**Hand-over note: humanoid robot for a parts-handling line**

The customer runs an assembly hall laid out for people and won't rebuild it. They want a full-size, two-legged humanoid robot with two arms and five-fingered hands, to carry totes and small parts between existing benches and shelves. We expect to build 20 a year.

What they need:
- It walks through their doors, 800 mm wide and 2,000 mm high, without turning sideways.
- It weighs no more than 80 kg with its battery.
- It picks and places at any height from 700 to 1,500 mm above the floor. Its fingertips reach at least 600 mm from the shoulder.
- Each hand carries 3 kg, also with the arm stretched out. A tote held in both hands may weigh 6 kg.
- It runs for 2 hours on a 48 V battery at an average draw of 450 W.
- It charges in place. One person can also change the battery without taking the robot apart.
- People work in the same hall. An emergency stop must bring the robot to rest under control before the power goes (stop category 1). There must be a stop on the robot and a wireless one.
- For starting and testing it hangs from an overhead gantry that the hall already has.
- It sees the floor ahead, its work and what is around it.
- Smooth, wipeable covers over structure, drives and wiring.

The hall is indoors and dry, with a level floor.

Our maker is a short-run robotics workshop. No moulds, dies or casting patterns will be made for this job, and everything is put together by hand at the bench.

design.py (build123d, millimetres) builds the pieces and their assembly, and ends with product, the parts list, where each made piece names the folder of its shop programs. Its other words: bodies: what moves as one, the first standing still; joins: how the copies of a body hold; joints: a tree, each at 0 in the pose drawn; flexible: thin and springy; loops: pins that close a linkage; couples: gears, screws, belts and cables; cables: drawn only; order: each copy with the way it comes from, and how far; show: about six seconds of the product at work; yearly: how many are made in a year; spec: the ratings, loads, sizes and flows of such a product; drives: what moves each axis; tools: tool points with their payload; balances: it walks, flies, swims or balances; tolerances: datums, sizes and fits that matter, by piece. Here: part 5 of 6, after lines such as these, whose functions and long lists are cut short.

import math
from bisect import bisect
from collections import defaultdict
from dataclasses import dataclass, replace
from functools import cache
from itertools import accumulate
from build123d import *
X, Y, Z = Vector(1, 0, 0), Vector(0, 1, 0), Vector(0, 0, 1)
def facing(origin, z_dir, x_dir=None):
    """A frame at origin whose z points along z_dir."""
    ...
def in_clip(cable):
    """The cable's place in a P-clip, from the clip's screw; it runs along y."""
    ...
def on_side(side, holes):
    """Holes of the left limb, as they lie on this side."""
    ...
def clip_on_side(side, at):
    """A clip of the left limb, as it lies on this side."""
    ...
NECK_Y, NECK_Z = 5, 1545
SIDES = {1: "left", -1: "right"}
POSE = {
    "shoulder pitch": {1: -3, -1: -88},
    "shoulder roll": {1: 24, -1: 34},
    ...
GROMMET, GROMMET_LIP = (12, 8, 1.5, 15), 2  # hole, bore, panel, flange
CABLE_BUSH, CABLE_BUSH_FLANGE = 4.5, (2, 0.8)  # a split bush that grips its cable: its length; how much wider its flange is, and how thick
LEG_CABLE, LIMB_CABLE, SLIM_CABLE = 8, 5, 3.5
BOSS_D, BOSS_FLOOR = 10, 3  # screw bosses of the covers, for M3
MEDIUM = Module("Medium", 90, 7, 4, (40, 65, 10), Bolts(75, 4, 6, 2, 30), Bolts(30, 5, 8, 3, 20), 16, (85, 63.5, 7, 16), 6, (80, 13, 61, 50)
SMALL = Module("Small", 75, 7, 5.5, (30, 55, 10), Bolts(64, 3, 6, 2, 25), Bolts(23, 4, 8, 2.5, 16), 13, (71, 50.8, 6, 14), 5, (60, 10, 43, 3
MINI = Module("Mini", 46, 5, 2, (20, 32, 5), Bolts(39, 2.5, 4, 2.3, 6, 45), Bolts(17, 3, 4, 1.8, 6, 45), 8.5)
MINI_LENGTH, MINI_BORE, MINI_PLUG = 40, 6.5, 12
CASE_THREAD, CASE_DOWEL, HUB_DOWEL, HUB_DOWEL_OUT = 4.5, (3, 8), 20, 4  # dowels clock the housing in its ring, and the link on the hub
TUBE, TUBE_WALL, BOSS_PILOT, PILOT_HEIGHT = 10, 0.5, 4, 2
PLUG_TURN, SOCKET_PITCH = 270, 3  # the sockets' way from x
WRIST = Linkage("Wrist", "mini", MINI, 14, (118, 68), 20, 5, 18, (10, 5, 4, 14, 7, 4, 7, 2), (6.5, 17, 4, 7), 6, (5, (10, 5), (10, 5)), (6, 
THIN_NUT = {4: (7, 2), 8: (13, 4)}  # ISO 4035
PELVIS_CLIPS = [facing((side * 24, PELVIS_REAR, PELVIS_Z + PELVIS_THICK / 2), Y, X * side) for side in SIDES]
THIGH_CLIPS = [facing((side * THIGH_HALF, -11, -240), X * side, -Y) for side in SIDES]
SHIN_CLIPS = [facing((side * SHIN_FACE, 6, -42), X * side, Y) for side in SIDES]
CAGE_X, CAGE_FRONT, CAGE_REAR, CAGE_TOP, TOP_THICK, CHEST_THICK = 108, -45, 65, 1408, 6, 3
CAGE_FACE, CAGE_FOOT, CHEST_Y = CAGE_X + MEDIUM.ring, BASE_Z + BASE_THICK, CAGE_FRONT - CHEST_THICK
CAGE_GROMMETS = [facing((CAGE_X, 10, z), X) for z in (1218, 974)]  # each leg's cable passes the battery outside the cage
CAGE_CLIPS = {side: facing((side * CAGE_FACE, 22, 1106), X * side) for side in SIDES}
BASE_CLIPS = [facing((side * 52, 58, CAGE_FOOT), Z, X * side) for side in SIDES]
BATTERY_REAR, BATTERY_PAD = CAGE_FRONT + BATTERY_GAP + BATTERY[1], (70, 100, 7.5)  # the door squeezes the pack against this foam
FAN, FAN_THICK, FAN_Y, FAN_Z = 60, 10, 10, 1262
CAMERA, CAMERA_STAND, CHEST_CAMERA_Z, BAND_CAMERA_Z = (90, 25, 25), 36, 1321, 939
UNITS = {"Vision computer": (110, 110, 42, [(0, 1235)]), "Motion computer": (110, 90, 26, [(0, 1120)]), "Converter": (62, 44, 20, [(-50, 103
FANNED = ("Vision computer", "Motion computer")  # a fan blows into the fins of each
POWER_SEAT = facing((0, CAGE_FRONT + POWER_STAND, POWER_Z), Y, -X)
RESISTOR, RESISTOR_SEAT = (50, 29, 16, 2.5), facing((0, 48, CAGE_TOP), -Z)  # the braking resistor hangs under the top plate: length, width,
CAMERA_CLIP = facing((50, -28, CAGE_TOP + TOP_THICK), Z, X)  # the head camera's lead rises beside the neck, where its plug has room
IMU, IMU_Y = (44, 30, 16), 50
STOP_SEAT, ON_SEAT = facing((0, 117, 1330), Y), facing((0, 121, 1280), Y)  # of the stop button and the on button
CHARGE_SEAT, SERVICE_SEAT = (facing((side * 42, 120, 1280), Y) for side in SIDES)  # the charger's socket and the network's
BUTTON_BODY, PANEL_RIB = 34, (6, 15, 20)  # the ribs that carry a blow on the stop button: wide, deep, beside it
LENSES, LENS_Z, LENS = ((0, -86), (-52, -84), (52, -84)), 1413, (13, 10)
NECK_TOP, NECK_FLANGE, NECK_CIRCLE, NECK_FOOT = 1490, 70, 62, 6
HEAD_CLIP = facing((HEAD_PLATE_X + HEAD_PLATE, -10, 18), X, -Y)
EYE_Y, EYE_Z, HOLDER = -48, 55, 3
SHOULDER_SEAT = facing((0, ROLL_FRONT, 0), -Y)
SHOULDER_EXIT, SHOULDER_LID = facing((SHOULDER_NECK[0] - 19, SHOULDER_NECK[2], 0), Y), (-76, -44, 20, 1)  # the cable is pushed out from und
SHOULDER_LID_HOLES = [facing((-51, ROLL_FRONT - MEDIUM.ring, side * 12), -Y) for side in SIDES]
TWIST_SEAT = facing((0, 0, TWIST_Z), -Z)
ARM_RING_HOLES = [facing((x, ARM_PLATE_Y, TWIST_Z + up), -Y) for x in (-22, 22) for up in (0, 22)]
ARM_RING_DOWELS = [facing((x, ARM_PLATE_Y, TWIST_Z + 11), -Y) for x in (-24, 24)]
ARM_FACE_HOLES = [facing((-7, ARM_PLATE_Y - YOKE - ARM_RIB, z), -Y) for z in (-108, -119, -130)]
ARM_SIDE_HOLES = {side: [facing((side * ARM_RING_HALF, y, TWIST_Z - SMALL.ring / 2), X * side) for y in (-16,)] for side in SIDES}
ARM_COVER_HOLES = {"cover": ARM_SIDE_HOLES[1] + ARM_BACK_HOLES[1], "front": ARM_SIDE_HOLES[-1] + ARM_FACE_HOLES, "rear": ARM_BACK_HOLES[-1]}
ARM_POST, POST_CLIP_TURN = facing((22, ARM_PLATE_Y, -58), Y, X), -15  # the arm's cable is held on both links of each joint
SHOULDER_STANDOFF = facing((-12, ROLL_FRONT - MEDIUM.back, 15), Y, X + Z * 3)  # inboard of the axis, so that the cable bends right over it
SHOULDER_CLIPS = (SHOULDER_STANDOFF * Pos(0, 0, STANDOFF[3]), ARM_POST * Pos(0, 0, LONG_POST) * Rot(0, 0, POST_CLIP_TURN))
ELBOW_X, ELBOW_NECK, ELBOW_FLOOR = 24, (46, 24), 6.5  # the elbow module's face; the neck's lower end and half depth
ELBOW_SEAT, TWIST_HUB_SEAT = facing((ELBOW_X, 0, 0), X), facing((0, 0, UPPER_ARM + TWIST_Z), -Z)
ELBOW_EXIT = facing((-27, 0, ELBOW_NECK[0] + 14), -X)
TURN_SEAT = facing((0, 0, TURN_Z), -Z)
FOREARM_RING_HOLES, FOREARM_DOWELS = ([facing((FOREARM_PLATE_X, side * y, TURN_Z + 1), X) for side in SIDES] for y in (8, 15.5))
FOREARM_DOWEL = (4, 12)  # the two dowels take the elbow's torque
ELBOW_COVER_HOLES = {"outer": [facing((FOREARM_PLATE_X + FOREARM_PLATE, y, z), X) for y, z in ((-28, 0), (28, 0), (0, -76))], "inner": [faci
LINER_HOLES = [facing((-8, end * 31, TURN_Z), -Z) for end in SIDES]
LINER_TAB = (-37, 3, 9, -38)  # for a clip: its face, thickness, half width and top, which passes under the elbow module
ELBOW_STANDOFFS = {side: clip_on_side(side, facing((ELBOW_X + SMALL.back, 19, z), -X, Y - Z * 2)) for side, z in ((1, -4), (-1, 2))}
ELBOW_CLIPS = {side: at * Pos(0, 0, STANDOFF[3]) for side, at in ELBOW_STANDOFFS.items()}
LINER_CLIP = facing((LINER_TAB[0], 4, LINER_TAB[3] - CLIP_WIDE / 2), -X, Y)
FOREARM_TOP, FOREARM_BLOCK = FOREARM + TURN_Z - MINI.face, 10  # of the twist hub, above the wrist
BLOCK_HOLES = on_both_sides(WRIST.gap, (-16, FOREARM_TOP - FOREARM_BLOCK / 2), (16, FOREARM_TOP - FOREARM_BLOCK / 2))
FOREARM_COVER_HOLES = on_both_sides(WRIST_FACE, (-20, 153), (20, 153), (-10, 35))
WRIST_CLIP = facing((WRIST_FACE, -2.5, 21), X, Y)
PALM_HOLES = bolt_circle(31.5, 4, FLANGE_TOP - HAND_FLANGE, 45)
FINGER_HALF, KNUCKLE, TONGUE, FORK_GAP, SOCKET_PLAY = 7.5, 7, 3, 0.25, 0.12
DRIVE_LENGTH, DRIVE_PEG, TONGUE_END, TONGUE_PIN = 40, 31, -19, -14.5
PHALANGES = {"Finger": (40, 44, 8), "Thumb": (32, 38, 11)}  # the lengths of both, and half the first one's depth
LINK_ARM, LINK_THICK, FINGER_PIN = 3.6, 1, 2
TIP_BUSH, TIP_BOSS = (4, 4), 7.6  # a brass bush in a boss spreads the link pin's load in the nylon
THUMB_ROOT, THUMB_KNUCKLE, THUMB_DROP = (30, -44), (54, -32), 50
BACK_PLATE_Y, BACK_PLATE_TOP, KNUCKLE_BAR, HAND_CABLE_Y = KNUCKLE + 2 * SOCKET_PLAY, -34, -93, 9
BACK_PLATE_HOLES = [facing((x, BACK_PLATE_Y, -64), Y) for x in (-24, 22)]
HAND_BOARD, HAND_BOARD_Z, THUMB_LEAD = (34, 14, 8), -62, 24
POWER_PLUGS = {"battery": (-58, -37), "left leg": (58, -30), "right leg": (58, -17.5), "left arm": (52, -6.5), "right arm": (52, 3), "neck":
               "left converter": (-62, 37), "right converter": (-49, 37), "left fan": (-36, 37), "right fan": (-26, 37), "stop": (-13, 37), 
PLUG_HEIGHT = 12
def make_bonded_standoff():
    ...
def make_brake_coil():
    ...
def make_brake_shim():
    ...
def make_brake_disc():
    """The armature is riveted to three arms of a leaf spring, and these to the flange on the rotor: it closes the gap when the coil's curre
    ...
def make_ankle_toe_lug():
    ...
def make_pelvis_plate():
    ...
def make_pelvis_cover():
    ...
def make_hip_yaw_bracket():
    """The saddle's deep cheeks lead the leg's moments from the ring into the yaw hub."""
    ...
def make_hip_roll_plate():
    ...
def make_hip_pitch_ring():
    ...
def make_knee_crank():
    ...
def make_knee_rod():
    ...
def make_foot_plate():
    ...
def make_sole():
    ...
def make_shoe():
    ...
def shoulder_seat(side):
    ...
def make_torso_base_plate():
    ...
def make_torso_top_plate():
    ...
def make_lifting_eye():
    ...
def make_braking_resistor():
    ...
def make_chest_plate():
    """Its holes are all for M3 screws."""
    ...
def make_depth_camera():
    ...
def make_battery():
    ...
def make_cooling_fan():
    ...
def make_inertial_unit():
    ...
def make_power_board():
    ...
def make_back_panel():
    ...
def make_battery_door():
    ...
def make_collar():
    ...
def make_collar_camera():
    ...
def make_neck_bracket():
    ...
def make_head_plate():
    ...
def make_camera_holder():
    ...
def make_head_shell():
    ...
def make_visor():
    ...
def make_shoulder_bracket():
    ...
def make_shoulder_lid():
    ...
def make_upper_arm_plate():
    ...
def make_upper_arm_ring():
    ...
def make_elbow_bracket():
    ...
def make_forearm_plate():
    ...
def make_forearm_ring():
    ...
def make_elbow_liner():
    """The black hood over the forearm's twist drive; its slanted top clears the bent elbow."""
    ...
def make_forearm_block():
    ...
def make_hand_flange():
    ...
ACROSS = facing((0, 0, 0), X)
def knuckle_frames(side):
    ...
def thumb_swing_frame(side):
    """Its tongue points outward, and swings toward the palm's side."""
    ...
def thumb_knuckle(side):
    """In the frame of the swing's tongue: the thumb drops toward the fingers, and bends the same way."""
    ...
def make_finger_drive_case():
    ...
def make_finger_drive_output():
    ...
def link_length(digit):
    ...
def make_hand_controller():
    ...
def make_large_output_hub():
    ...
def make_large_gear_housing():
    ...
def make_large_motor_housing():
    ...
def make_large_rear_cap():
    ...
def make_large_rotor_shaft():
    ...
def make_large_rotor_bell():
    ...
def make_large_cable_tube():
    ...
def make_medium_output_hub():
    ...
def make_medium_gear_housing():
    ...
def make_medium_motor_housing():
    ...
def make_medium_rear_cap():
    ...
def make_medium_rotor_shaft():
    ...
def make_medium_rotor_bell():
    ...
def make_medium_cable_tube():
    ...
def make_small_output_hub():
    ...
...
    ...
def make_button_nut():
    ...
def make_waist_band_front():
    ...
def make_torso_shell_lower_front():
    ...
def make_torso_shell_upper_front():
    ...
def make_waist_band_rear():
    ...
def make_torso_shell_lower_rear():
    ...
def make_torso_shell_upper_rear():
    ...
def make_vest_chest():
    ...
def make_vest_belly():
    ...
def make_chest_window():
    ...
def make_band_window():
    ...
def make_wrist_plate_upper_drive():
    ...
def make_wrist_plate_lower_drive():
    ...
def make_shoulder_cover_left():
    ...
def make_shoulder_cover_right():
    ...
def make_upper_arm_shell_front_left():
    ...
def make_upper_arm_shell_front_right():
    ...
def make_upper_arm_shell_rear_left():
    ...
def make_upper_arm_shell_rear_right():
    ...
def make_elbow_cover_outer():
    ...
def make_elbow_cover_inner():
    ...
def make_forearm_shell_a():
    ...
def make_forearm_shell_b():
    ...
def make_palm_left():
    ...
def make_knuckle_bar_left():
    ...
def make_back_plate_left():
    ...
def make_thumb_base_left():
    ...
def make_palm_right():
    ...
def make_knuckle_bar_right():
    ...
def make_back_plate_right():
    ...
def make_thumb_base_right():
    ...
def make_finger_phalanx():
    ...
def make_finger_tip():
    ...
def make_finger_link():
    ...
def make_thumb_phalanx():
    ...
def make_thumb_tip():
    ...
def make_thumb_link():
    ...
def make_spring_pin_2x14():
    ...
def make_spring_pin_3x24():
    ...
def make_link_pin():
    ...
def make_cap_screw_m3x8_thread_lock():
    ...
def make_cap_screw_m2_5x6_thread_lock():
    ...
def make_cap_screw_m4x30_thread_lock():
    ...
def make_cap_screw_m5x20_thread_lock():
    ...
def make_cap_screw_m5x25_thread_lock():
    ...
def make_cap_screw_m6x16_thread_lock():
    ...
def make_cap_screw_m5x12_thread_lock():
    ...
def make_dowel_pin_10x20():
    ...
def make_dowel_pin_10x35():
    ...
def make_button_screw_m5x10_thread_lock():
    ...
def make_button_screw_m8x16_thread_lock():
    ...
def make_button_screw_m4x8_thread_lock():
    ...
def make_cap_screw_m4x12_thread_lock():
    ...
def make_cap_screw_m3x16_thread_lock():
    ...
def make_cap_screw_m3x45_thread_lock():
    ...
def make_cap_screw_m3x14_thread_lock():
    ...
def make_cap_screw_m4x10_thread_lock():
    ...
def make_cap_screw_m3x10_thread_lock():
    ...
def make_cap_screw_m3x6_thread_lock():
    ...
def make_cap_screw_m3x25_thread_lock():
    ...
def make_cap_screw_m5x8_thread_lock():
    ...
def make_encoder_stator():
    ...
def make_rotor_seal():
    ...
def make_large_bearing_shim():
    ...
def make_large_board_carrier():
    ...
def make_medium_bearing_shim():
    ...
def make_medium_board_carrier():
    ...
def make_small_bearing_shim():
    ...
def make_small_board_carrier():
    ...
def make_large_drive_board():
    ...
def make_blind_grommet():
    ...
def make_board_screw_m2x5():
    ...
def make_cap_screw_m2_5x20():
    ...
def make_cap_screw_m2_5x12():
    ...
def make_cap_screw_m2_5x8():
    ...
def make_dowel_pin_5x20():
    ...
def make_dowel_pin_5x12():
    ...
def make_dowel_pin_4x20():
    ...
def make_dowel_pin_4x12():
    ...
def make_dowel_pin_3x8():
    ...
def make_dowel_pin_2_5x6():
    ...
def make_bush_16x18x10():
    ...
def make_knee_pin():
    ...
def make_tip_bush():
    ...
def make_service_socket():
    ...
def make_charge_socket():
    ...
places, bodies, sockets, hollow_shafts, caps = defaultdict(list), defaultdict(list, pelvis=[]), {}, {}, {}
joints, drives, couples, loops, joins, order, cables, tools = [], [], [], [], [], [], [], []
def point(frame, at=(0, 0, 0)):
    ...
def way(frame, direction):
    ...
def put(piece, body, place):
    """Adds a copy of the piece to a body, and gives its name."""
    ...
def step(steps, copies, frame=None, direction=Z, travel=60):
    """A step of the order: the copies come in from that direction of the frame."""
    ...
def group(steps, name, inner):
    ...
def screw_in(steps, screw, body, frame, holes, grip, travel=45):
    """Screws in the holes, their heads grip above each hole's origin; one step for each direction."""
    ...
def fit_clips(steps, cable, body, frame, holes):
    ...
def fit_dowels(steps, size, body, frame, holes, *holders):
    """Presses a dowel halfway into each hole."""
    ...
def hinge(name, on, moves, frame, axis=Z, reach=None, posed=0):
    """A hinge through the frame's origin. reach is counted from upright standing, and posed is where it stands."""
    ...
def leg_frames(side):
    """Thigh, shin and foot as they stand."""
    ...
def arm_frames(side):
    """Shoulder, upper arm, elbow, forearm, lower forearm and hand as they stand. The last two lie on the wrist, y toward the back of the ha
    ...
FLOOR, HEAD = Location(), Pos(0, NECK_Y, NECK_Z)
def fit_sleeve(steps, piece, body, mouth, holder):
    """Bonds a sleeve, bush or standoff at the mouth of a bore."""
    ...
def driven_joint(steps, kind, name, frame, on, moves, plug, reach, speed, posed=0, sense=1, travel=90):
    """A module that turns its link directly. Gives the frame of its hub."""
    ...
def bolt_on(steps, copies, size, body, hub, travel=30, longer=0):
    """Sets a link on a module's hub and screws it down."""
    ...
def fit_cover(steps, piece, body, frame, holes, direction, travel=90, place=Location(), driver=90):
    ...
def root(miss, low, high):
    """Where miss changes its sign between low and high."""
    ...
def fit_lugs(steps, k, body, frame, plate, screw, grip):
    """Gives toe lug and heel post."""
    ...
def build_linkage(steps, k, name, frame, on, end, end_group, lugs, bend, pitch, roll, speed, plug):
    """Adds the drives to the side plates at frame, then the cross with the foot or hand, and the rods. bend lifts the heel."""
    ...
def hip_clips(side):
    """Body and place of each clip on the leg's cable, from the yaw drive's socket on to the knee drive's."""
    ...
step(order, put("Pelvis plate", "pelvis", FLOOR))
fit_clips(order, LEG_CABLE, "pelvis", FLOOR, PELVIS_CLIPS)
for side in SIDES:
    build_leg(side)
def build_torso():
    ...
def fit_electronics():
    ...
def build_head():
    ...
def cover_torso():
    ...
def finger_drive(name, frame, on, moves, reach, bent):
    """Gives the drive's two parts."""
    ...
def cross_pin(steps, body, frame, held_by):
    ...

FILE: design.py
def build_digit(steps, digit, name, frame, on, reach, bent):
    """A finger on its drive, built aside. A crossed link curls the tip as the knuckle bends."""
    first, tip, link, inner = f"{name} phalanx", f"{name} tip", f"{name} link", []
    bone = frame * Rot(-bent, 0, 0)
    anchor, joint = frame * Pos(FINGER_HALF + 0.2, LINK_ARM, -LINK_ARM), bone * Pos(0, 0, -PHALANGES[digit][0])
    end = lambda curl: joint * Rot(-curl, 0, 0) * Pos(FINGER_HALF + 0.2, -LINK_ARM, -LINK_ARM)
    curl = root(lambda a: (end(a).position - anchor.position).length - link_length(digit), -20, 110)
    unit = finger_drive(name, frame, on, first, reach, bent)
    step(inner, unit)
    phalanx, last = put(f"{digit} phalanx", first, bone), put(f"{digit} tip", tip, joint * Rot(-curl, 0, 0))
    step(inner, phalanx, bone, -Z, 20)
    cross_pin(inner, first, bone * Pos(0, 0, TONGUE_PIN), phalanx)
    step(inner, last, joint * Rot(-curl, 0, 0), -Z, 20)
    cross_pin(inner, tip, joint, last)
    bush = put("Tip bush", tip, end(curl) * ACROSS * Pos(0, 0, -TIP_BUSH[1] - 0.2))
    step(inner, bush, frame, X, 8)
    strap = facing(anchor.position, way(frame, X), end(curl).position - anchor.position)
    step(inner, put(f"{digit} link", link, strap), frame, X, 5)
    pins = [put("Link pin", body, at * ACROSS * Pos(0, 0, LINK_THICK + 0.1)) for body, at in ((on, anchor), (tip, end(curl)))]
    step(inner, pins, frame, X, 10)
    joins.extend([[pins[0], unit[0], "press"], [pins[1], bush, "press"], [bush, last, "glue"]])
    hinge(tip, first, tip, joint, -X)
    hinge(link, on, link, strap * Pos(0, 0, LINK_THICK / 2))
    loops.append({"between": [link, tip], "at": point(end(curl), (LINK_THICK / 2, 0, 0)), "axis": way(frame, X)})
    return group(steps, name, inner), unit[0]


def build_hand(side, frame):
    arm, steps, inner = SIDES[side], [], []
    body, thumb = f"{arm} hand", f"{arm} thumb base"
    flange = put("Hand flange", body, frame)
    step(steps, flange)
    lugs = fit_lugs(steps, WRIST, body, frame, flange, "Cap screw M2.5x6", 2.3)
    palm_copy = put(f"Palm {arm}", body, frame)
    step(steps, palm_copy, frame, -Z, 20)
    screw_in(steps, "Tapping screw 2.9x9.5", body, frame, PALM_HOLES, 3, 30)
    bar = put(f"Knuckle bar {arm}", body, frame)
    step(steps, bar, frame, -Z, 20)
    joins.append([bar, palm_copy, "glue"])
    for name, at in knuckle_frames(side).items():
        step(steps, build_digit(steps, "Finger", f"{arm} {name} finger", frame * at, body, (0, 85), POSE["finger"][side])[0], frame, Y, 40)
    swing = frame * thumb_swing_frame(side)
    step(inner, finger_drive(f"{arm} thumb swing", swing, body, thumb, (0, 85), POSE["thumb swing"][side]))
    swung = swing * Rot(-POSE["thumb swing"][side], 0, 0)
    base, knuckle = put(f"Thumb base {arm}", thumb, swung), swung * thumb_knuckle(side)
    step(steps, group(steps, f"{arm} thumb swing drive", inner), frame, Y, 40)
    step(steps, put("Hand controller", body, frame), frame, Y, 20)
    step(steps, put(f"Back plate {arm}", body, frame), frame, Y, 20)
    screw_in(steps, "Tapping screw 2.9x9.5", body, frame, BACK_PLATE_HOLES, BOSS_FLOOR, 25)
    step(steps, base, swung, -Z, 30)
    cross_pin(steps, thumb, swung * Pos(0, 0, TONGUE_PIN), base)
    step(steps, build_digit(steps, "Thumb", f"{arm} thumb", knuckle, thumb, (0, 60), POSE["thumb"][side])[0], knuckle, -Z, 45)
    pin = put("Spring pin 3x24", thumb, knuckle * facing((0, -12, DRIVE_PEG), Y))
    step(steps, pin, knuckle, Y, 28)
    joins.append([pin, base, "press"])
    tools.append({"on": palm_copy, "at": point(frame, (0, -14, -85)), "payload_kg": 3})
    return steps, lugs


def fit_shoulder_drive(side):
    arm = SIDES[side]
    return driven_joint(order, "strong", f"{arm} shoulder pitch", shoulder_seat(side), "torso", f"{arm} shoulder", -Z, (-170, 60), 230, POSE["shoulder pitch"][side], side, 70)

def build_arm(side, hub):
    arm, (shoulder, upper, elbow, forearm, lower, hand) = SIDES[side], arm_frames(side)
    top, upper_link, elbow_link, fore, low = (f"{arm} {part}" for part in ("shoulder", "upper arm", "elbow link", "forearm", "lower forearm"))
    angle, outward = lambda name: POSE[name][side], Rot(0, 0, 90 - side * 90)
    neck = shoulder * Rot(0, 90 - side * 90, 0)
    bracket = put("Shoulder bracket", top, neck)
    bolt_on(order, bracket, MEDIUM, top, hub)
    fit_sleeve(order, "Cable bush 12x5", top, neck * SHOULDER_EXIT, bracket)
    step(order, put("Shoulder lid", top, neck), neck, X - Y * 0.1, 40)
    screw_in(order, "Button screw M3x6", top, neck, SHOULDER_LID_HOLES, SHOULDER_LID[3], 12)
    hub = driven_joint(order, "strong", f"{arm} shoulder roll", shoulder * SHOULDER_SEAT, top, upper_link, way(shoulder, (-side, 0, -0.5)), (-10, 130), 230, angle("shoulder roll"), side, 20)
    steps = []
    holder = put("Upper arm ring", upper_link, upper)
    step(steps, holder)
    fit_dowels(steps, CASE_DOWEL, upper_link, upper, ARM_RING_DOWELS, holder)
    twist = driven_joint(steps, "small", f"{arm} arm twist", upper * TWIST_SEAT * outward, upper_link, elbow_link, way(upper, Y), (-90, 90), 230, angle("arm twist"), side)
    step(steps, put("Upper arm plate", upper_link, upper), upper, -Y, 20)
    screw_in(steps, "Cap screw M5x8", upper_link, upper, ARM_RING_HOLES, 2.8, 20)
    bolt_on(order, group(order, upper_link, steps), MEDIUM, upper_link, hub)
    fit_sleeve(order, "Bonded standoff", top, shoulder * clip_on_side(side, SHOULDER_STANDOFF), caps[f"{arm} shoulder roll"])
    step(order, put("Clip post long", upper_link, upper * clip_on_side(side, ARM_POST)), upper, Y, 80)
    for body, frame, at in zip((top, upper_link), (shoulder, upper), SHOULDER_CLIPS):
        fit_clips(order, LIMB_CABLE, body, frame, [clip_on_side(side, at)])
    step(order, put(f"Upper arm shell front {arm}", upper_link, upper), upper, -Y, 80)
    screw_in(order, "Cap screw M3x8", upper_link, upper, on_side(side, ARM_SIDE_HOLES[-1]), BOSS_FLOOR, 15)
    screw_in(order, "Button screw M3x8", upper_link, upper, on_side(side, ARM_FACE_HOLES), BOSS_FLOOR, 15)
    fit_cover(order, f"Upper arm shell rear {arm}", upper_link, upper, on_side(side, ARM_COVER_HOLES["rear"]), Y + X * side * 0.08, 100, driver=110)
    fit_cover(order, f"Shoulder cover {arm}", upper_link, upper, on_side(side, ARM_COVER_HOLES["cover"]), X * side)
    bracket = put("Elbow bracket", elbow_link, elbow * outward)
    bolt_on(order, bracket, SMALL, elbow_link, twist, longer=round(ELBOW_FLOOR - SMALL.output.grip))
    fit_sleeve(order, "Cable bush 12x3.5", elbow_link, elbow * outward * ELBOW_EXIT, bracket)
    hub = driven_joint(order, "small", f"{arm} elbow", elbow * outward * ELBOW_SEAT, elbow_link, fore, way(elbow, Z), (0, 125), 230, angle("elbow"), -side)
    fit_sleeve(order, "Bonded standoff", elbow_link, elbow * ELBOW_STANDOFFS[side], caps[f"{arm} elbow"])
    fit_clips(order, SLIM_CABLE, elbow_link, elbow, [ELBOW_CLIPS[side]])
    steps, liner_steps, frame = [], [], forearm * outward
    holder = put("Forearm ring", fore, frame)
    step(steps, holder)
    fit_dowels(steps, FOREARM_DOWEL, fore, frame, FOREARM_DOWELS, holder)
    turn = driven_joint(steps, "mini", f"{arm} forearm twist", frame * TURN_SEAT, fore, low, way(forearm, (-side, 0.1, 0)), (-90, 90), 290, angle("forearm twist"), side)
    step(liner_steps, put("Elbow liner", fore, frame))
    step(liner_steps, put("Lock nut M4", fore, frame * LINER_CLIP * Pos(0, 0, -LINER_TAB[1] - THIN_NUT[4][1])), frame, Z, 15)
    fit_clips(liner_steps, SLIM_CABLE, fore, frame, [LINER_CLIP])
    step(steps, group(steps, f"{arm} liner", liner_steps), frame, Z, 60)
    screw_in(steps, "Tapping screw 2.9x9.5", fore, frame, LINER_HOLES, 2.5, 20)
    step(steps, put("Forearm plate", fore, frame), frame, X, 20)
    screw_in(steps, "Cap screw M5x8", fore, frame, FOREARM_RING_HOLES, 2, 20)
    bolt_on(order, group(order, fore, steps), SMALL, fore, hub)
    block = put("Forearm block", low, lower)
    bolt_on(order, block, MINI, low, turn)
    fit_sleeve(order, "Cable bush 8.5x3.5", low, turn * Pos(0, 0, MINI.face + FOREARM_BLOCK), block)
    for plate, end in (("upper", 1), ("lower", -1)):
        step(order, put(f"Wrist plate {plate} drive", low, lower), lower, X * end, 20)
    screw_in(order, "Cap screw M4x12", low, lower, BLOCK_HOLES, MINI.ring, 20)
    build_linkage(order, WRIST, f"{arm} wrist", lower, low, f"{arm} hand", *build_hand(side, hand), -angle("wrist pitch"), (-45, 45), (-30, 30), 290, Z * 0.1 - Y)
    fit_clips(order, SLIM_CABLE, low, lower, [WRIST_CLIP])
    for half, end in (("outer", 1), ("inner", -1)):
        fit_cover(order, f"Elbow cover {half}", fore, frame, ELBOW_COVER_HOLES[half], X * end, 60)
    for half, end, holes in (("A", 1, FOREARM_COVER_HOLES[:3]), ("B", -1, FOREARM_COVER_HOLES[3:])):
        fit_cover(order, f"Forearm shell {half}", low, lower, holes, X * end, 60)


build_torso()
shoulder_hubs = {side: fit_shoulder_drive(side) for side in SIDES}
fit_electronics()
build_head()
cover_torso()
for side in SIDES:
    build_arm(side, shoulder_hubs[side])

# ================================================================ Cables

def spots(body, frame, side=1):
    """Gives points on a body; side mirrors them."""
    return lambda x, y, z: (body, (frame * Pos(side * x, y, z)).position)


def plug(drive, lane=1, branch=False):
    """One of a drive's two sockets, by the sign of lane."""
    body, frame, size = sockets[drive]
    if size is MINI:
        return spots(body, frame * Rot(0, 0, PLUG_TURN))(MINI_PLUG, 3 * lane, 2.5 - MINI_LENGTH)
    return held(body, frame * Pos(0, 0, size.back + 1) * size.board.socket(math.copysign(1, lane), branch), X)


def board_plug(name, lane=0):
    return spots("torso", POWER_SEAT * Pos(lane, 0, 0))(*POWER_PLUGS[name], PLUG_HEIGHT)


def bore(joint, body, link=PILOT_HEIGHT):
    """The two mouths of a joint's hollow shaft: the bush at its back, and the way out, so far beyond its hub."""
    on, frame, size = hollow_shafts[joint]
    return [held(on, frame * Pos(0, 0, (-MINI_LENGTH if size is MINI else size.back) - CABLE_BUSH_FLANGE[1]), Z), held(body, frame * Pos(0, 0, size.face + link), Z)]


def bushed(body, mouth):
    """Where a cable enters a bush from inside, and where it leaves it."""
    return [held(body, mouth * Pos(0, 0, z), Z) for z in (-CABLE_BUSH, CABLE_BUSH_FLANGE[1])]


def clipped(body, clip, diameter):
    return held(body, clip * in_clip(diameter), Y)


def held(body, at, along):
    """A grommet's or a clip's middle, through which the cable runs along this axis of it."""
    return body, at.position, Vector(way(at, along))


def cable(diameter, *stops):
    """A cable through points, bores, grommets and clips."""
    through = [(*stop, None)[:3] for stop in stops]
    runs = [(b[1] - a[1]).normalized() for a, b in zip(through, through[1:])]
    ways = [(along * math.copysign(1, along.dot(before + after)) if along else before + after).normalized()
            for (_, _, along), before, after in zip(through, runs[:1] + runs, runs + runs[-1:])]
    cables.append({"d": diameter, "finish": "black rubber",
                   "through": [[body, [round(v, 2) for v in at], [round(v, 3) for v in along]] for (body, at, _), along in zip(through, ways)]})


def wire_leg(side):
    """What bends lies between two clips, so that no plug takes a pull. The loop between the base plate's clip and the pelvis's lets the waist turn."""
    leg, frames = SIDES[side], leg_frames(side)
    torso, pelvis, yaw, roll = (spots(body, FLOOR, side) for body in ("torso", "pelvis", f"{leg} hip yaw link", f"{leg} hip roll link"))
    thigh, shin = spots(f"{leg} thigh", frames[0], side), spots(f"{leg} shin", frames[1])
    upper, lower = (held("torso", at * Pos(0, 0, GROMMET[2] / 2), Z) for at in on_side(side, CAGE_GROMMETS))
    cage, base, rear, yaw_housing, roll_cap, roll_housing, roll_arm, pitch_cap, spine = (
        clipped(body, at, LEG_CABLE) for body, at in (("torso", CAGE_CLIPS[side]), ("torso", BASE_CLIPS[side < 0]), ("pelvis", PELVIS_CLIPS[side < 0]), *hip_clips(side)))
    across = (torso(-49, 0, 1226), torso(-22, 20, 1229), torso(40, 22, 1230), torso(82, 12, 1221)) if side == 1 else (torso(66, -8, 1233), torso(83, 8, 1223))
    cable(LEG_CABLE, board_plug(f"{leg} leg"), *across, upper, torso(139, 9, 1198), torso(127, 10, 1142), cage, torso(126, 11, 1047), torso(137, 10, 993), lower,
          torso(68, 12, 971), torso(45, 32, 962), base, torso(38, 84, 957), torso(30, 111, 948), pelvis(18, 137, 922), pelvis(14, 151, 861), pelvis(12, 112, 843), rear,
          pelvis(15, 93, 902), pelvis(28, 105, 926), pelvis(44, 108, 938), plug(f"{leg} hip yaw", -side))
    cable(LEG_CABLE, plug(f"{leg} hip yaw", side), pelvis(104, 165, 938), pelvis(109, 176, 927), yaw_housing, pelvis(147, 170, 873), yaw(151, 160, 856), yaw(138, 142, 830), roll_cap,
          yaw(120, 144, 730), yaw(98, 142, 714), yaw(73, 139, 721), yaw(62, 135, 746), plug(f"{leg} hip roll", side))
    cable(LEG_CABLE, plug(f"{leg} hip roll", -side), yaw(50, 130, 829), yaw(32, 119, 825), yaw(24, 103, 809), yaw(32, 91, 776), roll_housing,
          yaw(78, 102, 710), yaw(95, 78, 693), roll(96, 44, 699), roll(77, 24, 725), roll(49, 33, 765), roll_arm,
          roll(33, 59, 838), roll(34, 48, 858), roll(43, 26, 860), plug(f"{leg} hip pitch", -side))
    cable(LEG_CABLE, plug(f"{leg} hip pitch", side), roll(43, -74, 850), roll(32, -97, 839), roll(23, -99, 820), roll(21, -82, 803), roll(38, -42, 800), pitch_cap,
          roll(28, -3, 750), thigh(-120, 47, -79), thigh(-100, 49, -107), thigh(-49, 38, -118), spine,
          thigh(37, 37, -126), thigh(67, 41, -90), thigh(80, 38, -56), plug(f"{leg} knee crank", -side))
    outer_clip, inner_clip = (clipped(f"{leg} thigh", frames[0] * at, LIMB_CABLE) for at in THIGH_CLIPS[::side])
    left_clip, right_clip = (clipped(f"{leg} shin", frames[1] * at, LIMB_CABLE) for at in SHIN_CLIPS)
    inner = (plug(f"{leg} knee crank", -side, True), thigh(81, 54, -7), thigh(79, 59, -26), thigh(76, 52, -56), thigh(58, 48, -100), thigh(30, 46, -140), thigh(5, 43, -164), thigh(-28, 26, -194),
             thigh(-26, 5, -215), inner_clip, thigh(-26, 3, -269), thigh(-38, 14, -306), thigh(-43, 3, -357))
    outer = (plug(f"{leg} knee crank", side, True), thigh(80, -57, -10), thigh(79, -58, -32), thigh(74, -45, -55), thigh(60, -25, -112), thigh(44, -6, -160), outer_clip,
             thigh(24, 5, -269), thigh(32, 20, -306), thigh(40, 4, -365))
    left_run, right_run = (outer, inner)[::side]
    cable(LIMB_CABLE, *right_run, shin(-34, -2, -19), right_clip, shin(-32, -9, -55), shin(-35, -33, -73), shin(-38, -40, -94), plug(f"{leg} ankle upper crank"))
    cable(LIMB_CABLE, *left_run, shin(35, -3, -15), left_clip, shin(32, -10, -74), shin(31, -37, -111), shin(35, -46, -158), shin(37, -37, -181), plug(f"{leg} ankle lower crank", 1))


def wire_arm(side):
    """A cable that twists in a hollow shaft is gripped by a bush on each link; one that bends round a joint, by a clip on each."""
    arm, frames = SIDES[side], arm_frames(side)
    torso, outward = spots("torso", FLOOR, side), Rot(0, 0, 90 - side * 90)
    top, upper, elbow = (spots(f"{arm} {body}", frame, side) for body, frame in zip(("shoulder", "upper arm", "elbow link"), frames))
    fore, low, hand, palm = spots(f"{arm} forearm", frames[3] * outward), spots(f"{arm} lower forearm", frames[4]), spots(f"{arm} hand", frames[5]), spots(f"{arm} hand", frames[5], side)
    roll_cap, post = (clipped(f"{arm} {body}", frame * clip_on_side(side, at), LIMB_CABLE) for body, frame, at in zip(("shoulder", "upper arm"), frames, SHOULDER_CLIPS))
    elbow_cap, liner, wrist = (clipped(f"{arm} {body}", at, SLIM_CABLE) for body, at in (
        ("elbow link", frames[2] * ELBOW_CLIPS[side]), ("forearm", frames[3] * outward * LINER_CLIP), ("lower forearm", frames[4] * WRIST_CLIP)))
    across = (torso(-44, -1, 1253), torso(-10, 20, 1265), torso(36, 17, 1286)) if side == 1 else (torso(51, -5, 1269),)
    cable(LIMB_CABLE, board_plug(f"{arm} arm"), *across, torso(48, 13, 1305), plug(f"{arm} shoulder pitch", side))
    cable(LIMB_CABLE, plug(f"{arm} shoulder pitch", -side), torso(41, -2, 1309), torso(22, 0, 1305), torso(7, 3, 1321), torso(13, 5, 1343), torso(30, 5, 1353),
          *bore(f"{arm} shoulder pitch", f"{arm} shoulder"), top(-70, 6, 0), *bushed(f"{arm} shoulder", frames[0] * on_side(side, [SHOULDER_EXIT])[0]),
          top(-69, 46, -8), top(-67, 48, -25), top(-56, 38, -33), top(-41, 29, -23), plug(f"{arm} shoulder roll", -side))
    cable(LIMB_CABLE, plug(f"{arm} shoulder roll", side), top(-38, 34, -23), top(-48, 39, -13), top(-46, 42, 1), top(-34, 42, 9), roll_cap, top(3, 39, -1), upper(12, 37, -21), post,
          upper(10, 43, -84), upper(8, 39, -93), plug(f"{arm} arm twist", side))
    cable(SLIM_CABLE, plug(f"{arm} arm twist", -side), upper(-7, 41, -89), upper(-6, 38, -70), upper(-3, 16, -66), upper(-1, 3, -79), *bore(f"{arm} arm twist", f"{arm} elbow link"),
          elbow(-6, 0, 68), *bushed(f"{arm} elbow link", frames[2] * outward * ELBOW_EXIT), elbow(-36, -1, 57), elbow(-39, -3, 50), plug(f"{arm} elbow", side))
    cable(SLIM_CABLE, plug(f"{arm} elbow", -side), elbow(-30, 17, 42), elbow(-34, 31, 39), elbow(-37, 34, 23), elbow_cap, elbow(-40, -13, -8), liner,
          fore(-39, -6, -51), fore(-33, -5, -56), fore(-19, -3, -55), plug(f"{arm} forearm twist", -1))
    cable(SLIM_CABLE, plug(f"{arm} forearm twist"), fore(-28, 2, -55), fore(-31, 13, -55), fore(-23, 18, -51), fore(-9, 4, -44), fore(-3, 1, -46), *bore(f"{arm} forearm twist", f"{arm} lower forearm", FOREARM_BLOCK + 1),
          low(0, -5, 149), low(-6, -30, 142), low(-17, -36, 131), low(-23, -30, 123), plug(f"{arm} wrist upper crank", -1))
    cable(SLIM_CABLE, plug(f"{arm} wrist upper crank"), low(-24, -31, 112), low(-14, -37, 96), low(16, -36, 83), low(23, -28, 73), plug(f"{arm} wrist lower crank"))
    controller_top = HAND_BOARD_Z + HAND_BOARD[1] / 2
    cable(SLIM_CABLE, plug(f"{arm} wrist lower crank", -1), low(24, -30, 62), low(21, -35, 49), wrist, low(25, -13, 0), hand(20, -10, -9), hand(5, 3, -16), palm(-3, 8, -23),
          palm(-3, HAND_CABLE_Y, BACK_PLATE_TOP), palm(-3, HAND_CABLE_Y, controller_top + 3), palm(-3, BACK_PLATE_Y, HAND_BOARD_Z + 3))
    thumb = spots(f"{arm} thumb base", frames[5] * thumb_swing_frame(side) * Rot(-POSE["thumb swing"][side], 0, 0) * thumb_knuckle(side))
    for lane in (-0.6, 0.6):  # two leads to each finger's motor
        y = 4.5 + lane
        for frame in knuckle_frames(side).values():
            end = (frame * Pos(0, y, DRIVE_LENGTH)).position
            cable(1, hand(end.X / 2, y, HAND_BOARD_Z - HAND_BOARD[1] / 2), hand(0.8 * end.X, y, HAND_BOARD_Z - 9.5), hand(*end))
        cable(1, palm(-8, y, controller_top), palm(-8, y, THUMB_ROOT[1] - FINGER_HALF))
        cable(1, palm(HAND_BOARD[0] / 2, y, -58), palm(29, y + 0.5, -58), palm(43, y - 0.5, -58), palm(46, y - 3, -62), *(thumb(0, out, THUMB_LEAD + lane) for out in (-22, -11, -KNUCKLE)))


def wire_torso():
    torso, pelvis, neck, head = (spots(body, FLOOR) for body in ("torso", "pelvis", "neck", "head"))

    def unit(piece, x, end, copy=0):
        """A socket in the top (end 1) or the bottom of a unit on the chest plate."""
        _, height, depth, middles = UNITS[piece]
        return torso(middles[copy][0] + x, CHEST_Y - 0.35 * depth, middles[copy][1] + end * height / 2)

    camera = lambda z: torso(36, CHEST_Y - CAMERA_STAND, z)
    behind_panel = lambda seat: torso(seat.position.X, seat.position.Y - BUTTON_BODY, seat.position.Z)
    cable(8, torso(0, BATTERY_REAR, 1166), torso(0, 86, 1176), torso(0, 96, 1200), torso(10, 79, 1221), torso(46, 42, 1217), torso(58, 0, 1218), board_plug("battery"))  # unplugged through the door
    cable(3, behind_panel(ON_SEAT), torso(-9, 75, 1275), torso(-18, 74, 1240), torso(-20, 82, 1186), torso(-20, 76, 1171), torso(-20, BATTERY_REAR, 1166))
    cable(5, behind_panel(CHARGE_SEAT), torso(42, 72, 1270), torso(40, 76, 1240), torso(36, 88, 1190), torso(34, 78, 1170), torso(34, BATTERY_REAR, 1166))
    cable(4, behind_panel(SERVICE_SEAT), torso(-38, 50, 1290), torso(-26, -14, 1304), torso(-46, -36, 1322), torso(-54, -52, 1324), torso(-48, -62, 1308), unit("Vision computer", -46, 1))
    cable(LIMB_CABLE, plug("left hip yaw", -1, True), pelvis(61, 62, 938), pelvis(44, 63, 929), pelvis(27, 78, 907), pelvis(25, 90, 890), pelvis(26, 100, 867), pelvis(7, 89, 832), pelvis(-1, 58, 850), pelvis(6, 46, 874), plug("waist", -1))
    cable(SLIM_CABLE, board_plug("neck"), torso(-44, -6, 1274), torso(-10, 24, 1300), torso(-3, 20, 1400), torso(-3, 25, 1440), plug("neck yaw"))
    cable(SLIM_CABLE, plug("neck yaw", -1), torso(3, 24, 1444), torso(3, 25, 1429), torso(2, 15, 1423), torso(1, 5, 1429), *bore("neck yaw", "neck", NECK_FOOT + 1),
          neck(-3, 5, 1510), neck(-19, 7, 1518), neck(-22, 8, 1523), plug("neck pitch"))
    cable(SLIM_CABLE, unit("Vision computer", 46, 1), torso(54, -58, 1322), torso(48, -53, 1370), torso(41, -51, 1411), clipped("torso", CAMERA_CLIP, SLIM_CABLE), torso(40, -4, 1422),
          torso(34, 18, 1446), neck(31, 23, 1482), neck(33, 7, 1520), clipped("head", HEAD * HEAD_CLIP, SLIM_CABLE), head(33, -2, 1589), head(37, -22, 1600), head(38, NECK_Y + EYE_Y, NECK_Z + EYE_Z))
    cable(3, unit("Vision computer", 36, 1), torso(36, -63, 1306), torso(36, -72, 1319), camera(CHEST_CAMERA_Z))
    cable(3, unit("Vision computer", 46, -1), torso(60, -60, 1160), torso(66, -58, 1090), torso(88, -58, 1056), torso(88, -58, 1004), torso(58, -60, 976), torso(37, -66, 946), camera(BAND_CAMERA_Z))
    for x, y in LENSES:
        cable(2, unit("Vision computer", 0.2 * x, 1), torso(0.2 * x, -58, 1325), torso(0.8 * x, -57, 1352), torso(x, -60, LENS_Z - 14), torso(x, y + LENS[1] + 8, LENS_Z - 2), torso(x, y + LENS[1], LENS_Z))
    cable(4, unit("Vision computer", 0, -1), unit("Motion computer", 0, 1))
    cable(5, unit("Motion computer", 40, 1), torso(63, -58, 1178), torso(86, -54, 1204), torso(91, -42, 1234), torso(88, -10, 1268), torso(62, 0, 1290), torso(6, -6, 1292), board_plug("computer"))
    cable(3, unit("Motion computer", 0, -1), torso(12, -50, 1022), torso(25, -59, 976), torso(44, -42, 958), torso(30, -10, 960), torso(8, 22, 961), torso(0, IMU_Y - IMU[1] / 2, CAGE_FOOT + IMU[2] / 2))
    cable(4, unit("Converter", 10, 1, 0), unit("Motion computer", -40, -1))
    cable(4, unit("Converter", 10, 1, 1), torso(72, -63, 1090), torso(82, -71, 1154), torso(61, -68, 1168), torso(38, -64, 1172), unit("Vision computer", 30, -1))
    cable(4, behind_panel(STOP_SEAT), torso(2, 50, 1318), torso(4, 0, 1297), board_plug("stop"))
    for piece in FANNED:
        _, height, depth, ((x, z),) = UNITS[piece]
        for lane in (-1, 1):
            cable(1.2, torso(x - FAN / 2, CHEST_Y - depth - FAN_THICK / 2, z + lane), torso(x - 54, CHEST_Y - depth - 3, z + lane), torso(x - 62, CHEST_Y - 0.6 * depth, z + lane),
                  torso(x - UNITS[piece][0] / 2, CHEST_Y - 0.35 * depth, z + lane))
    for side, name in SIDES.items():
        half, resistor = spots("torso", FLOOR, side), RESISTOR_SEAT.position
        across = (half(68, -12, 1288),) if side == 1 else (torso(38, -12, 1284), torso(-20, -8, 1282), half(68, -4, 1280))
        cable(4, board_plug(f"{name} converter"), *across, half(84, -16, 1256), half(90, -30, 1222), half(92, -52, 1198), half(94, -58, 1150), half(82, -56, 1080),
              unit("Converter", side * 22, 1, side > 0))
        for lane in (-1.25, 1.25):
            cable(1.2, board_plug(f"{name} fan", side * lane), half(44, -12 + lane, 1299), half(90, -4 + lane, 1299), half(CAGE_X - FAN_THICK / 2, lane, FAN_Z + FAN / 2))
        cable(2.4, board_plug("resistor", -side * 2.5), torso(-70 + side * 2, 4, 1272), torso(-44 + side * 2, 54, 1304), half(32, 58, 1380), half(34, resistor.Y, resistor.Z - 11),
              half(RESISTOR[0] / 2, resistor.Y, resistor.Z - 9))


wire_torso()
for side in SIDES:
    wire_leg(side)
    wire_arm(side)


def copies(piece, name):
    return [piece.moved(place) for place in places[name]]


if __name__ == "__main__":
    assembly = Compound(children=[
        *copies(make_large_output_hub(), "Large output hub"),  # Large output hub
        *copies(make_large_gear_housing(), "Large gear housing"),  # Large gear housing
        *copies(make_large_motor_housing(), "Large motor housing"),  # Large motor housing
        *copies(make_large_board_carrier(), "Large board carrier"),  # Large board carrier
        *copies(make_large_rear_cap(), "Large rear cap"),  # Large rear cap
        *copies(make_large_rotor_shaft(), "Large rotor shaft"),  # Large rotor shaft
        *copies(make_large_rotor_bell(), "Large rotor bell"),  # Large rotor bell
        *copies(make_large_cable_tube(), "Large cable tube"),  # Large cable tube
        *copies(make_medium_output_hub(), "Medium output hub"),  # Medium output hub
        *copies(make_medium_gear_housing(), "Medium gear housing"),  # Medium gear housing
        *copies(make_medium_motor_housing(), "Medium motor housing"),  # Medium motor housing
        *copies(make_medium_board_carrier(), "Medium board carrier"),  # Medium board carrier
        *copies(make_medium_rear_cap(), "Medium rear cap"),  # Medium rear cap
        *copies(make_medium_rotor_shaft(), "Medium rotor shaft"),  # Medium rotor shaft
        *copies(make_medium_rotor_bell(), "Medium rotor bell"),  # Medium rotor bell
        *copies(make_medium_cable_tube(), "Medium cable tube"),  # Medium cable tube
        *copies(make_small_output_hub(), "Small output hub"),  # Small output hub
        *copies(make_small_gear_housing(), "Small gear housing"),  # Small gear housing
        *copies(make_small_motor_housing(), "Small motor housing"),  # Small motor housing
        *copies(make_small_board_carrier(), "Small board carrier"),  # Small board carrier
        *copies(make_small_rear_cap(), "Small rear cap"),  # Small rear cap
        *copies(make_small_rotor_shaft(), "Small rotor shaft"),  # Small rotor shaft
        *copies(make_small_rotor_bell(), "Small rotor bell"),  # Small rotor bell
        *copies(make_small_cable_tube(), "Small cable tube"),  # Small cable tube
        *copies(make_large_motor_stator(), "Large motor stator"),  # Large motor stator
        *copies(make_large_motor_windings(), "Large motor windings"),  # Large motor windings
        *copies(make_large_motor_rotor(), "Large motor rotor"),  # Large motor rotor
        *copies(make_large_output_bearing_outer_ring(), "Large output bearing outer ring"),  # Large output bearing outer ring
        *copies(make_large_output_bearing_inner_ring(), "Large output bearing inner ring"),  # Large output bearing inner ring
        *copies(make_large_bearing_shim(), "Large bearing shim"),  # Large bearing shim
        *copies(make_medium_motor_stator(), "Medium motor stator"),  # Medium motor stator
        *copies(make_medium_motor_windings(), "Medium motor windings"),  # Medium motor windings
        *copies(make_medium_motor_rotor(), "Medium motor rotor"),  # Medium motor rotor
        *copies(make_medium_output_bearing_outer_ring(), "Medium output bearing outer ring"),  # Medium output bearing outer ring
        *copies(make_medium_output_bearing_inner_ring(), "Medium output bearing inner ring"),  # Medium output bearing inner ring
        *copies(make_medium_bearing_shim(), "Medium bearing shim"),  # Medium bearing shim
        *copies(make_small_motor_stator(), "Small motor stator"),  # Small motor stator
        *copies(make_small_motor_windings(), "Small motor windings"),  # Small motor windings
        *copies(make_small_motor_rotor(), "Small motor rotor"),  # Small motor rotor
        *copies(make_small_output_bearing_outer_ring(), "Small output bearing outer ring"),  # Small output bearing outer ring
        *copies(make_small_output_bearing_inner_ring(), "Small output bearing inner ring"),  # Small output bearing inner ring
        *copies(make_small_bearing_shim(), "Small bearing shim"),  # Small bearing shim
        *copies(make_large_planetary_ring_gear(), "Large planetary ring gear"),  # Large planetary ring gear
        *copies(make_large_planetary_carrier(), "Large planetary carrier"),  # Large planetary carrier
        *copies(make_large_planetary_sun(), "Large planetary sun"),  # Large planetary sun
        *copies(make_medium_planetary_ring_gear(), "Medium planetary ring gear"),  # Medium planetary ring gear
        *copies(make_medium_planetary_carrier(), "Medium planetary carrier"),  # Medium planetary carrier
        *copies(make_medium_planetary_sun(), "Medium planetary sun"),  # Medium planetary sun
        *copies(make_medium_circular_spline(), "Medium circular spline"),  # Medium circular spline
        *copies(make_medium_flexspline(), "Medium flexspline"),  # Medium flexspline
        *copies(make_medium_wave_generator(), "Medium wave generator"),  # Medium wave generator
        *copies(make_small_circular_spline(), "Small circular spline"),  # Small circular spline
        *copies(make_small_flexspline(), "Small flexspline"),  # Small flexspline
        *copies(make_small_wave_generator(), "Small wave generator"),  # Small wave generator
        *copies(make_rotor_front_bearing_outer_ring(), "Rotor front bearing outer ring"),  # Rotor front bearing outer ring
        *copies(make_rotor_front_bearing_inner_ring(), "Rotor front bearing inner ring"),  # Rotor front bearing inner ring
        *copies(make_rotor_rear_bearing_outer_ring(), "Rotor rear bearing outer ring"),  # Rotor rear bearing outer ring
        *copies(make_rotor_rear_bearing_inner_ring(), "Rotor rear bearing inner ring"),  # Rotor rear bearing inner ring
        *copies(make_rotor_seal(), "Rotor seal"),  # Rotor seal
        *copies(make_rotor_encoder_ring(), "Rotor encoder ring"),  # Rotor encoder ring
        *copies(make_output_encoder_ring(), "Output encoder ring"),  # Output encoder ring
        *copies(make_encoder_stator(), "Encoder stator"),  # Encoder stator
        *copies(make_brake_coil(), "Brake coil"),  # Brake coil
        *copies(make_brake_shim(), "Brake shim"),  # Brake shim
        *copies(make_brake_disc(), "Brake disc"),  # Brake disc
        *copies(make_drive_board(), "Drive board"),  # Drive board
        *copies(make_large_drive_board(), "Large drive board"),  # Large drive board
        *copies(make_mini_actuator_case(), "Mini actuator case"),  # Mini actuator case
        *copies(make_mini_actuator_output(), "Mini actuator output"),  # Mini actuator output
        *copies(make_thermal_pad(), "Thermal pad"),  # Thermal pad
        *copies(make_cable_grommet(), "Cable grommet"),  # Cable grommet
        *copies(make_blind_grommet(), "Blind grommet"),  # Blind grommet
        *copies(make_cable_clip_3_5(), "Cable clip 3.5"),  # Cable clip 3.5
        *copies(make_cable_clip_5(), "Cable clip 5"),  # Cable clip 5
        *copies(make_cable_clip_8(), "Cable clip 8"),  # Cable clip 8
        *copies(make_cable_bush_12x5(), "Cable bush 12x5"),  # Cable bush 12x5
        *copies(make_cable_bush_12x3_5(), "Cable bush 12x3.5"),  # Cable bush 12x3.5
        *copies(make_cable_bush_8_5x3_5(), "Cable bush 8.5x3.5"),  # Cable bush 8.5x3.5
        *copies(make_bonded_standoff(), "Bonded standoff"),  # Bonded standoff
        *copies(make_clip_post_short(), "Clip post short"),  # Clip post short
        *copies(make_clip_post_long(), "Clip post long"),  # Clip post long
        *copies(make_hub_cable_sleeve(), "Hub cable sleeve"),  # Hub cable sleeve
        *copies(make_board_screw_m2x5(), "Board screw M2x5, thread lock"),  # Board screw M2x5, thread lock
        *copies(make_ankle_crank(), "Ankle crank"),  # Ankle crank
        *copies(make_ankle_cross(), "Ankle cross"),  # Ankle cross
        *copies(make_ankle_toe_lug(), "Ankle toe lug"),  # Ankle toe lug
        *copies(make_ankle_heel_post(), "Ankle heel post"),  # Ankle heel post
        *copies(make_ankle_upper_rod(), "Ankle upper rod"),  # Ankle upper rod
        *copies(make_ankle_lower_rod(), "Ankle lower rod"),  # Ankle lower rod
        *copies(make_ankle_pin(), "Ankle pin"),  # Ankle pin
        *copies(make_ankle_ball_stud(), "Ankle ball stud"),  # Ankle ball stud
        *copies(make_ankle_ball_socket(), "Ankle ball socket"),  # Ankle ball socket
        *copies(make_wrist_crank(), "Wrist crank"),  # Wrist crank
        *copies(make_wrist_cross(), "Wrist cross"),  # Wrist cross
        *copies(make_wrist_toe_lug(), "Wrist toe lug"),  # Wrist toe lug
        *copies(make_wrist_heel_post(), "Wrist heel post"),  # Wrist heel post
        *copies(make_wrist_upper_rod(), "Wrist upper rod"),  # Wrist upper rod
        *copies(make_wrist_lower_rod(), "Wrist lower rod"),  # Wrist lower rod
        *copies(make_wrist_pin(), "Wrist pin"),  # Wrist pin
        *copies(make_wrist_ball_stud(), "Wrist ball stud"),  # Wrist ball stud
        *copies(make_wrist_ball_socket(), "Wrist ball socket"),  # Wrist ball socket
        *copies(make_ankle_pitch_bush(), "Ankle pitch bush"),  # Ankle pitch bush
        *copies(make_ankle_roll_bush(), "Ankle roll bush"),  # Ankle roll bush
        *copies(make_lock_nut_m4(), "Lock nut M4"),  # Lock nut M4
        *copies(make_lock_nut_m8(), "Lock nut M8"),  # Lock nut M8
        *copies(make_large_washer_m3(), "Large washer M3"),  # Large washer M3
        *copies(make_large_washer_m5(), "Large washer M5"),  # Large washer M5
        *copies(make_large_washer_m8(), "Large washer M8"),  # Large washer M8

        *copies(make_pelvis_plate(), "Pelvis plate"),  # Pelvis plate
        *copies(make_waist_column(), "Waist column"),  # Waist column
        *copies(make_pelvis_cover(), "Pelvis cover"),  # Pelvis cover
        *copies(make_hip_yaw_bracket(), "Hip yaw bracket"),  # Hip yaw bracket
        *copies(make_hip_roll_plate(), "Hip roll plate"),  # Hip roll plate
        *copies(make_hip_pitch_ring(), "Hip pitch ring"),  # Hip pitch ring
        *copies(make_foot_plate(), "Foot plate"),  # Foot plate
        *copies(make_knee_crank(), "Knee crank"),  # Knee crank
        *copies(make_knee_rod(), "Knee rod"),  # Knee rod
        *copies(make_thigh_inner_plate_left(), "Thigh inner plate left"),  # Thigh inner plate left
        *copies(make_thigh_inner_plate_right(), "Thigh inner plate right"),  # Thigh inner plate right
        *copies(make_thigh_outer_plate_left(), "Thigh outer plate left"),  # Thigh outer plate left
        *copies(make_thigh_outer_plate_right(), "Thigh outer plate right"),  # Thigh outer plate right
        *copies(make_thigh_cover_front_left(), "Thigh cover front left"),  # Thigh cover front left
        *copies(make_thigh_cover_front_right(), "Thigh cover front right"),  # Thigh cover front right
        *copies(make_shin_cover_front(), "Shin cover front"),  # Shin cover front
        *copies(make_thigh_cover_rear_left(), "Thigh cover rear left"),  # Thigh cover rear left
        *copies(make_thigh_cover_rear_right(), "Thigh cover rear right"),  # Thigh cover rear right
        *copies(make_shin_cover_rear(), "Shin cover rear"),  # Shin cover rear
        *copies(make_shin_plate_upper_drive(), "Shin plate upper drive"),  # Shin plate upper drive
        *copies(make_shin_plate_lower_drive(), "Shin plate lower drive"),  # Shin plate lower drive
        *copies(make_hip_guard_left(), "Hip guard left"),  # Hip guard left
        *copies(make_hip_guard_right(), "Hip guard right"),  # Hip guard right
        *copies(make_shin_spacer(), "Shin spacer"),  # Shin spacer
        *copies(make_lever_spacer_short(), "Lever spacer short"),  # Lever spacer short
        *copies(make_lever_spacer_long(), "Lever spacer long"),  # Lever spacer long
        *copies(make_knee_shaft(), "Knee shaft"),  # Knee shaft
        *copies(make_knee_pin(), "Knee pin"),  # Knee pin
        *copies(make_knee_bush(), "Knee bush"),  # Knee bush
        *copies(make_bush_16x18x10(), "Bush 16x18x10"),  # Bush 16x18x10
        *copies(make_sole(), "Sole"),  # Sole
        *copies(make_shoe(), "Shoe"),  # Shoe
        *copies(make_tapping_screw_2_9x9_5(), "Tapping screw 2.9x9.5"),  # Tapping screw 2.9x9.5
        *copies(make_torso_base_plate(), "Torso base plate"),  # Torso base plate
        *copies(make_torso_top_plate(), "Torso top plate"),  # Torso top plate
        *copies(make_lifting_eye(), "Lifting eye"),  # Lifting eye
        *copies(make_neck_bracket(), "Neck bracket"),  # Neck bracket
        *copies(make_head_plate(), "Head plate"),  # Head plate
        *copies(make_torso_side_plate_left(), "Torso side plate left"),  # Torso side plate left
        *copies(make_torso_side_plate_right(), "Torso side plate right"),  # Torso side plate right
        *copies(make_chest_plate(), "Chest plate"),  # Chest plate
        *copies(make_camera_holder(), "Camera holder"),  # Camera holder
        *copies(make_battery_rail(), "Battery rail"),  # Battery rail
        *copies(make_neck_column(), "Neck column"),  # Neck column
        *copies(make_vision_computer(), "Vision computer"),  # Vision computer
        *copies(make_motion_computer(), "Motion computer"),  # Motion computer
        *copies(make_converter(), "Converter"),  # Converter
        *copies(make_depth_camera(), "Depth camera"),  # Depth camera
        *copies(make_collar_camera(), "Collar camera"),  # Collar camera
        *copies(make_camera_spacer(), "Camera spacer"),  # Camera spacer
        *copies(make_board_standoff(), "Board standoff"),  # Board standoff
        *copies(make_nut_m3(), "Nut M3"),  # Nut M3
        *copies(make_battery(), "Battery"),  # Battery
        *copies(make_battery_pad(), "Battery pad"),  # Battery pad
        *copies(make_cooling_fan(), "Cooling fan"),  # Cooling fan
        *copies(make_braking_resistor(), "Braking resistor"),  # Braking resistor
        *copies(make_inertial_unit(), "Inertial unit"),  # Inertial unit
        *copies(make_emergency_stop_button(), "Emergency stop button"),  # Emergency stop button
        *copies(make_on_button(), "On button"),  # On button
        *copies(make_charge_socket(), "Charge socket"),  # Charge socket
        *copies(make_service_socket(), "Service socket"),  # Service socket
        *copies(make_button_nut(), "Button nut"),  # Button nut
        *copies(make_power_board(), "Power board"),  # Power board
        *copies(make_waist_band_front(), "Waist band front"),  # Waist band front
        *copies(make_torso_shell_lower_front(), "Torso shell lower front"),  # Torso shell lower front
        *copies(make_torso_shell_upper_front(), "Torso shell upper front"),  # Torso shell upper front
        *copies(make_waist_band_rear(), "Waist band rear"),  # Waist band rear
        *copies(make_torso_shell_lower_rear(), "Torso shell lower rear"),  # Torso shell lower rear
        *copies(make_torso_shell_upper_rear(), "Torso shell upper rear"),  # Torso shell upper rear
        *copies(make_vest_chest(), "Vest chest"),  # Vest chest
        *copies(make_vest_belly(), "Vest belly"),  # Vest belly
        *copies(make_chest_window(), "Chest window"),  # Chest window
        *copies(make_band_window(), "Band window"),  # Band window
        *copies(make_visor(), "Visor"),  # Visor
        *copies(make_back_panel(), "Back panel"),  # Back panel
        *copies(make_battery_door(), "Battery door"),  # Battery door
        *copies(make_collar(), "Collar"),  # Collar
        *copies(make_head_shell(), "Head shell"),  # Head shell
        *copies(make_shoulder_bracket(), "Shoulder bracket"),  # Shoulder bracket
        *copies(make_shoulder_lid(), "Shoulder lid"),  # Shoulder lid
        *copies(make_upper_arm_plate(), "Upper arm plate"),  # Upper arm plate
        *copies(make_upper_arm_ring(), "Upper arm ring"),  # Upper arm ring
        *copies(make_elbow_bracket(), "Elbow bracket"),  # Elbow bracket
        *copies(make_forearm_plate(), "Forearm plate"),  # Forearm plate
        *copies(make_forearm_ring(), "Forearm ring"),  # Forearm ring
        *copies(make_forearm_block(), "Forearm block"),  # Forearm block
        *copies(make_hand_flange(), "Hand flange"),  # Hand flange
        *copies(make_wrist_plate_upper_drive(), "Wrist plate upper drive"),  # Wrist plate upper drive
        *copies(make_wrist_plate_lower_drive(), "Wrist plate lower drive"),  # Wrist plate lower drive
        *copies(make_shoulder_cover_left(), "Shoulder cover left"),  # Shoulder cover left
        *copies(make_shoulder_cover_right(), "Shoulder cover right"),  # Shoulder cover right
        *copies(make_upper_arm_shell_front_left(), "Upper arm shell front left"),  # Upper arm shell front left
        *copies(make_upper_arm_shell_front_right(), "Upper arm shell front right"),  # Upper arm shell front right
        *copies(make_upper_arm_shell_rear_left(), "Upper arm shell rear left"),  # Upper arm shell rear left
        *copies(make_upper_arm_shell_rear_right(), "Upper arm shell rear right"),  # Upper arm shell rear right
        *copies(make_elbow_liner(), "Elbow liner"),  # Elbow liner
        *copies(make_elbow_cover_outer(), "Elbow cover outer"),  # Elbow cover outer
        *copies(make_elbow_cover_inner(), "Elbow cover inner"),  # Elbow cover inner
        *copies(make_forearm_shell_a(), "Forearm shell A"),  # Forearm shell A
        *copies(make_forearm_shell_b(), "Forearm shell B"),  # Forearm shell B
        *copies(make_palm_left(), "Palm left"),  # Palm left
        *copies(make_knuckle_bar_left(), "Knuckle bar left"),  # Knuckle bar left
        *copies(make_back_plate_left(), "Back plate left"),  # Back plate left
        *copies(make_thumb_base_left(), "Thumb base left"),  # Thumb base left
        *copies(make_palm_right(), "Palm right"),  # Palm right
        *copies(make_knuckle_bar_right(), "Knuckle bar right"),  # Knuckle bar right
        *copies(make_back_plate_right(), "Back plate right"),  # Back plate right
        *copies(make_thumb_base_right(), "Thumb base right"),  # Thumb base right
        *copies(make_finger_phalanx(), "Finger phalanx"),  # Finger phalanx
        *copies(make_finger_tip(), "Finger tip"),  # Finger tip
        *copies(make_finger_link(), "Finger link"),  # Finger link
        *copies(make_thumb_phalanx(), "Thumb phalanx"),  # Thumb phalanx
        *copies(make_thumb_tip(), "Thumb tip"),  # Thumb tip
        *copies(make_thumb_link(), "Thumb link"),  # Thumb link
        *copies(make_finger_drive_case(), "Finger drive case"),  # Finger drive case
        *copies(make_finger_drive_output(), "Finger drive output"),  # Finger drive output
        *copies(make_spring_pin_2x14(), "Spring pin 2x14"),  # Spring pin 2x14
        *copies(make_spring_pin_3x24(), "Spring pin 3x24"),  # Spring pin 3x24
        *copies(make_link_pin(), "Link pin"),  # Link pin
        *copies(make_tip_bush(), "Tip bush"),  # Tip bush
        *copies(make_hand_controller(), "Hand controller"),  # Hand controller
        *copies(make_cap_screw_m3x8_thread_lock(), "Cap screw M3x8, thread lock"),  # Cap screw M3x8, thread lock
        *copies(make_cap_screw_m2_5x6_thread_lock(), "Cap screw M2.5x6, thread lock"),  # Cap screw M2.5x6, thread lock
        *copies(make_cap_screw_m2_5x8(), "Cap screw M2.5x8, thread lock"),  # Cap screw M2.5x8, thread lock
        *copies(make_cap_screw_m2_5x12(), "Cap screw M2.5x12, thread lock"),  # Cap screw M2.5x12, thread lock
        *copies(make_cap_screw_m2_5x20(), "Cap screw M2.5x20, thread lock"),  # Cap screw M2.5x20, thread lock
        *copies(make_cap_screw_m4x30_thread_lock(), "Cap screw M4x30, thread lock"),  # Cap screw M4x30, thread lock
        *copies(make_cap_screw_m5x20_thread_lock(), "Cap screw M5x20, thread lock"),  # Cap screw M5x20, thread lock
        *copies(make_cap_screw_m5x25_thread_lock(), "Cap screw M5x25, thread lock"),  # Cap screw M5x25, thread lock
        *copies(make_cap_screw_m6x16_thread_lock(), "Cap screw M6x16, thread lock"),  # Cap screw M6x16, thread lock
        *copies(make_cap_screw_m5x12_thread_lock(), "Cap screw M5x12, thread lock"),  # Cap screw M5x12, thread lock
        *copies(make_dowel_pin_10x20(), "Dowel pin 10x20"),  # Dowel pin 10x20
        *copies(make_dowel_pin_10x35(), "Dowel pin 10x35"),  # Dowel pin 10x35
        *copies(make_dowel_pin_2_5x6(), "Dowel pin 2.5x6"),  # Dowel pin 2.5x6
        *copies(make_dowel_pin_3x8(), "Dowel pin 3x8"),  # Dowel pin 3x8
        *copies(make_dowel_pin_4x12(), "Dowel pin 4x12"),  # Dowel pin 4x12
        *copies(make_dowel_pin_4x20(), "Dowel pin 4x20"),  # Dowel pin 4x20
        *copies(make_dowel_pin_5x12(), "Dowel pin 5x12"),  # Dowel pin 5x12
        *copies(make_dowel_pin_5x20(), "Dowel pin 5x20"),  # Dowel pin 5x20
        *copies(make_button_screw_m5x10_thread_lock(), "Button screw M5x10, thread lock"),  # Button screw M5x10, thread lock
        *copies(make_button_screw_m8x16_thread_lock(), "Button screw M8x16, thread lock"),  # Button screw M8x16, thread lock
        *copies(make_button_screw_m4x8_thread_lock(), "Button screw M4x8, thread lock"),  # Button screw M4x8, thread lock
        *copies(make_cap_screw_m4x12_thread_lock(), "Cap screw M4x12, thread lock"),  # Cap screw M4x12, thread lock
        *copies(make_cap_screw_m3x16_thread_lock(), "Cap screw M3x16, thread lock"),  # Cap screw M3x16, thread lock
        *copies(make_cap_screw_m3x45_thread_lock(), "Cap screw M3x45, thread lock"),  # Cap screw M3x45, thread lock
        *copies(make_cap_screw_m3x14_thread_lock(), "Cap screw M3x14, thread lock"),  # Cap screw M3x14, thread lock
        *copies(make_cap_screw_m4x10_thread_lock(), "Cap screw M4x10, thread lock"),  # Cap screw M4x10, thread lock
        *copies(make_cap_screw_m3x10_thread_lock(), "Cap screw M3x10, thread lock"),  # Cap screw M3x10, thread lock
        *copies(make_cap_screw_m3x6_thread_lock(), "Cap screw M3x6, thread lock"),  # Cap screw M3x6, thread lock
        *copies(make_cap_screw_m3x25_thread_lock(), "Cap screw M3x25, thread lock"),  # Cap screw M3x25, thread lock
        *copies(make_cap_screw_m5x8_thread_lock(), "Cap screw M5x8, thread lock"),  # Cap screw M5x8, thread lock
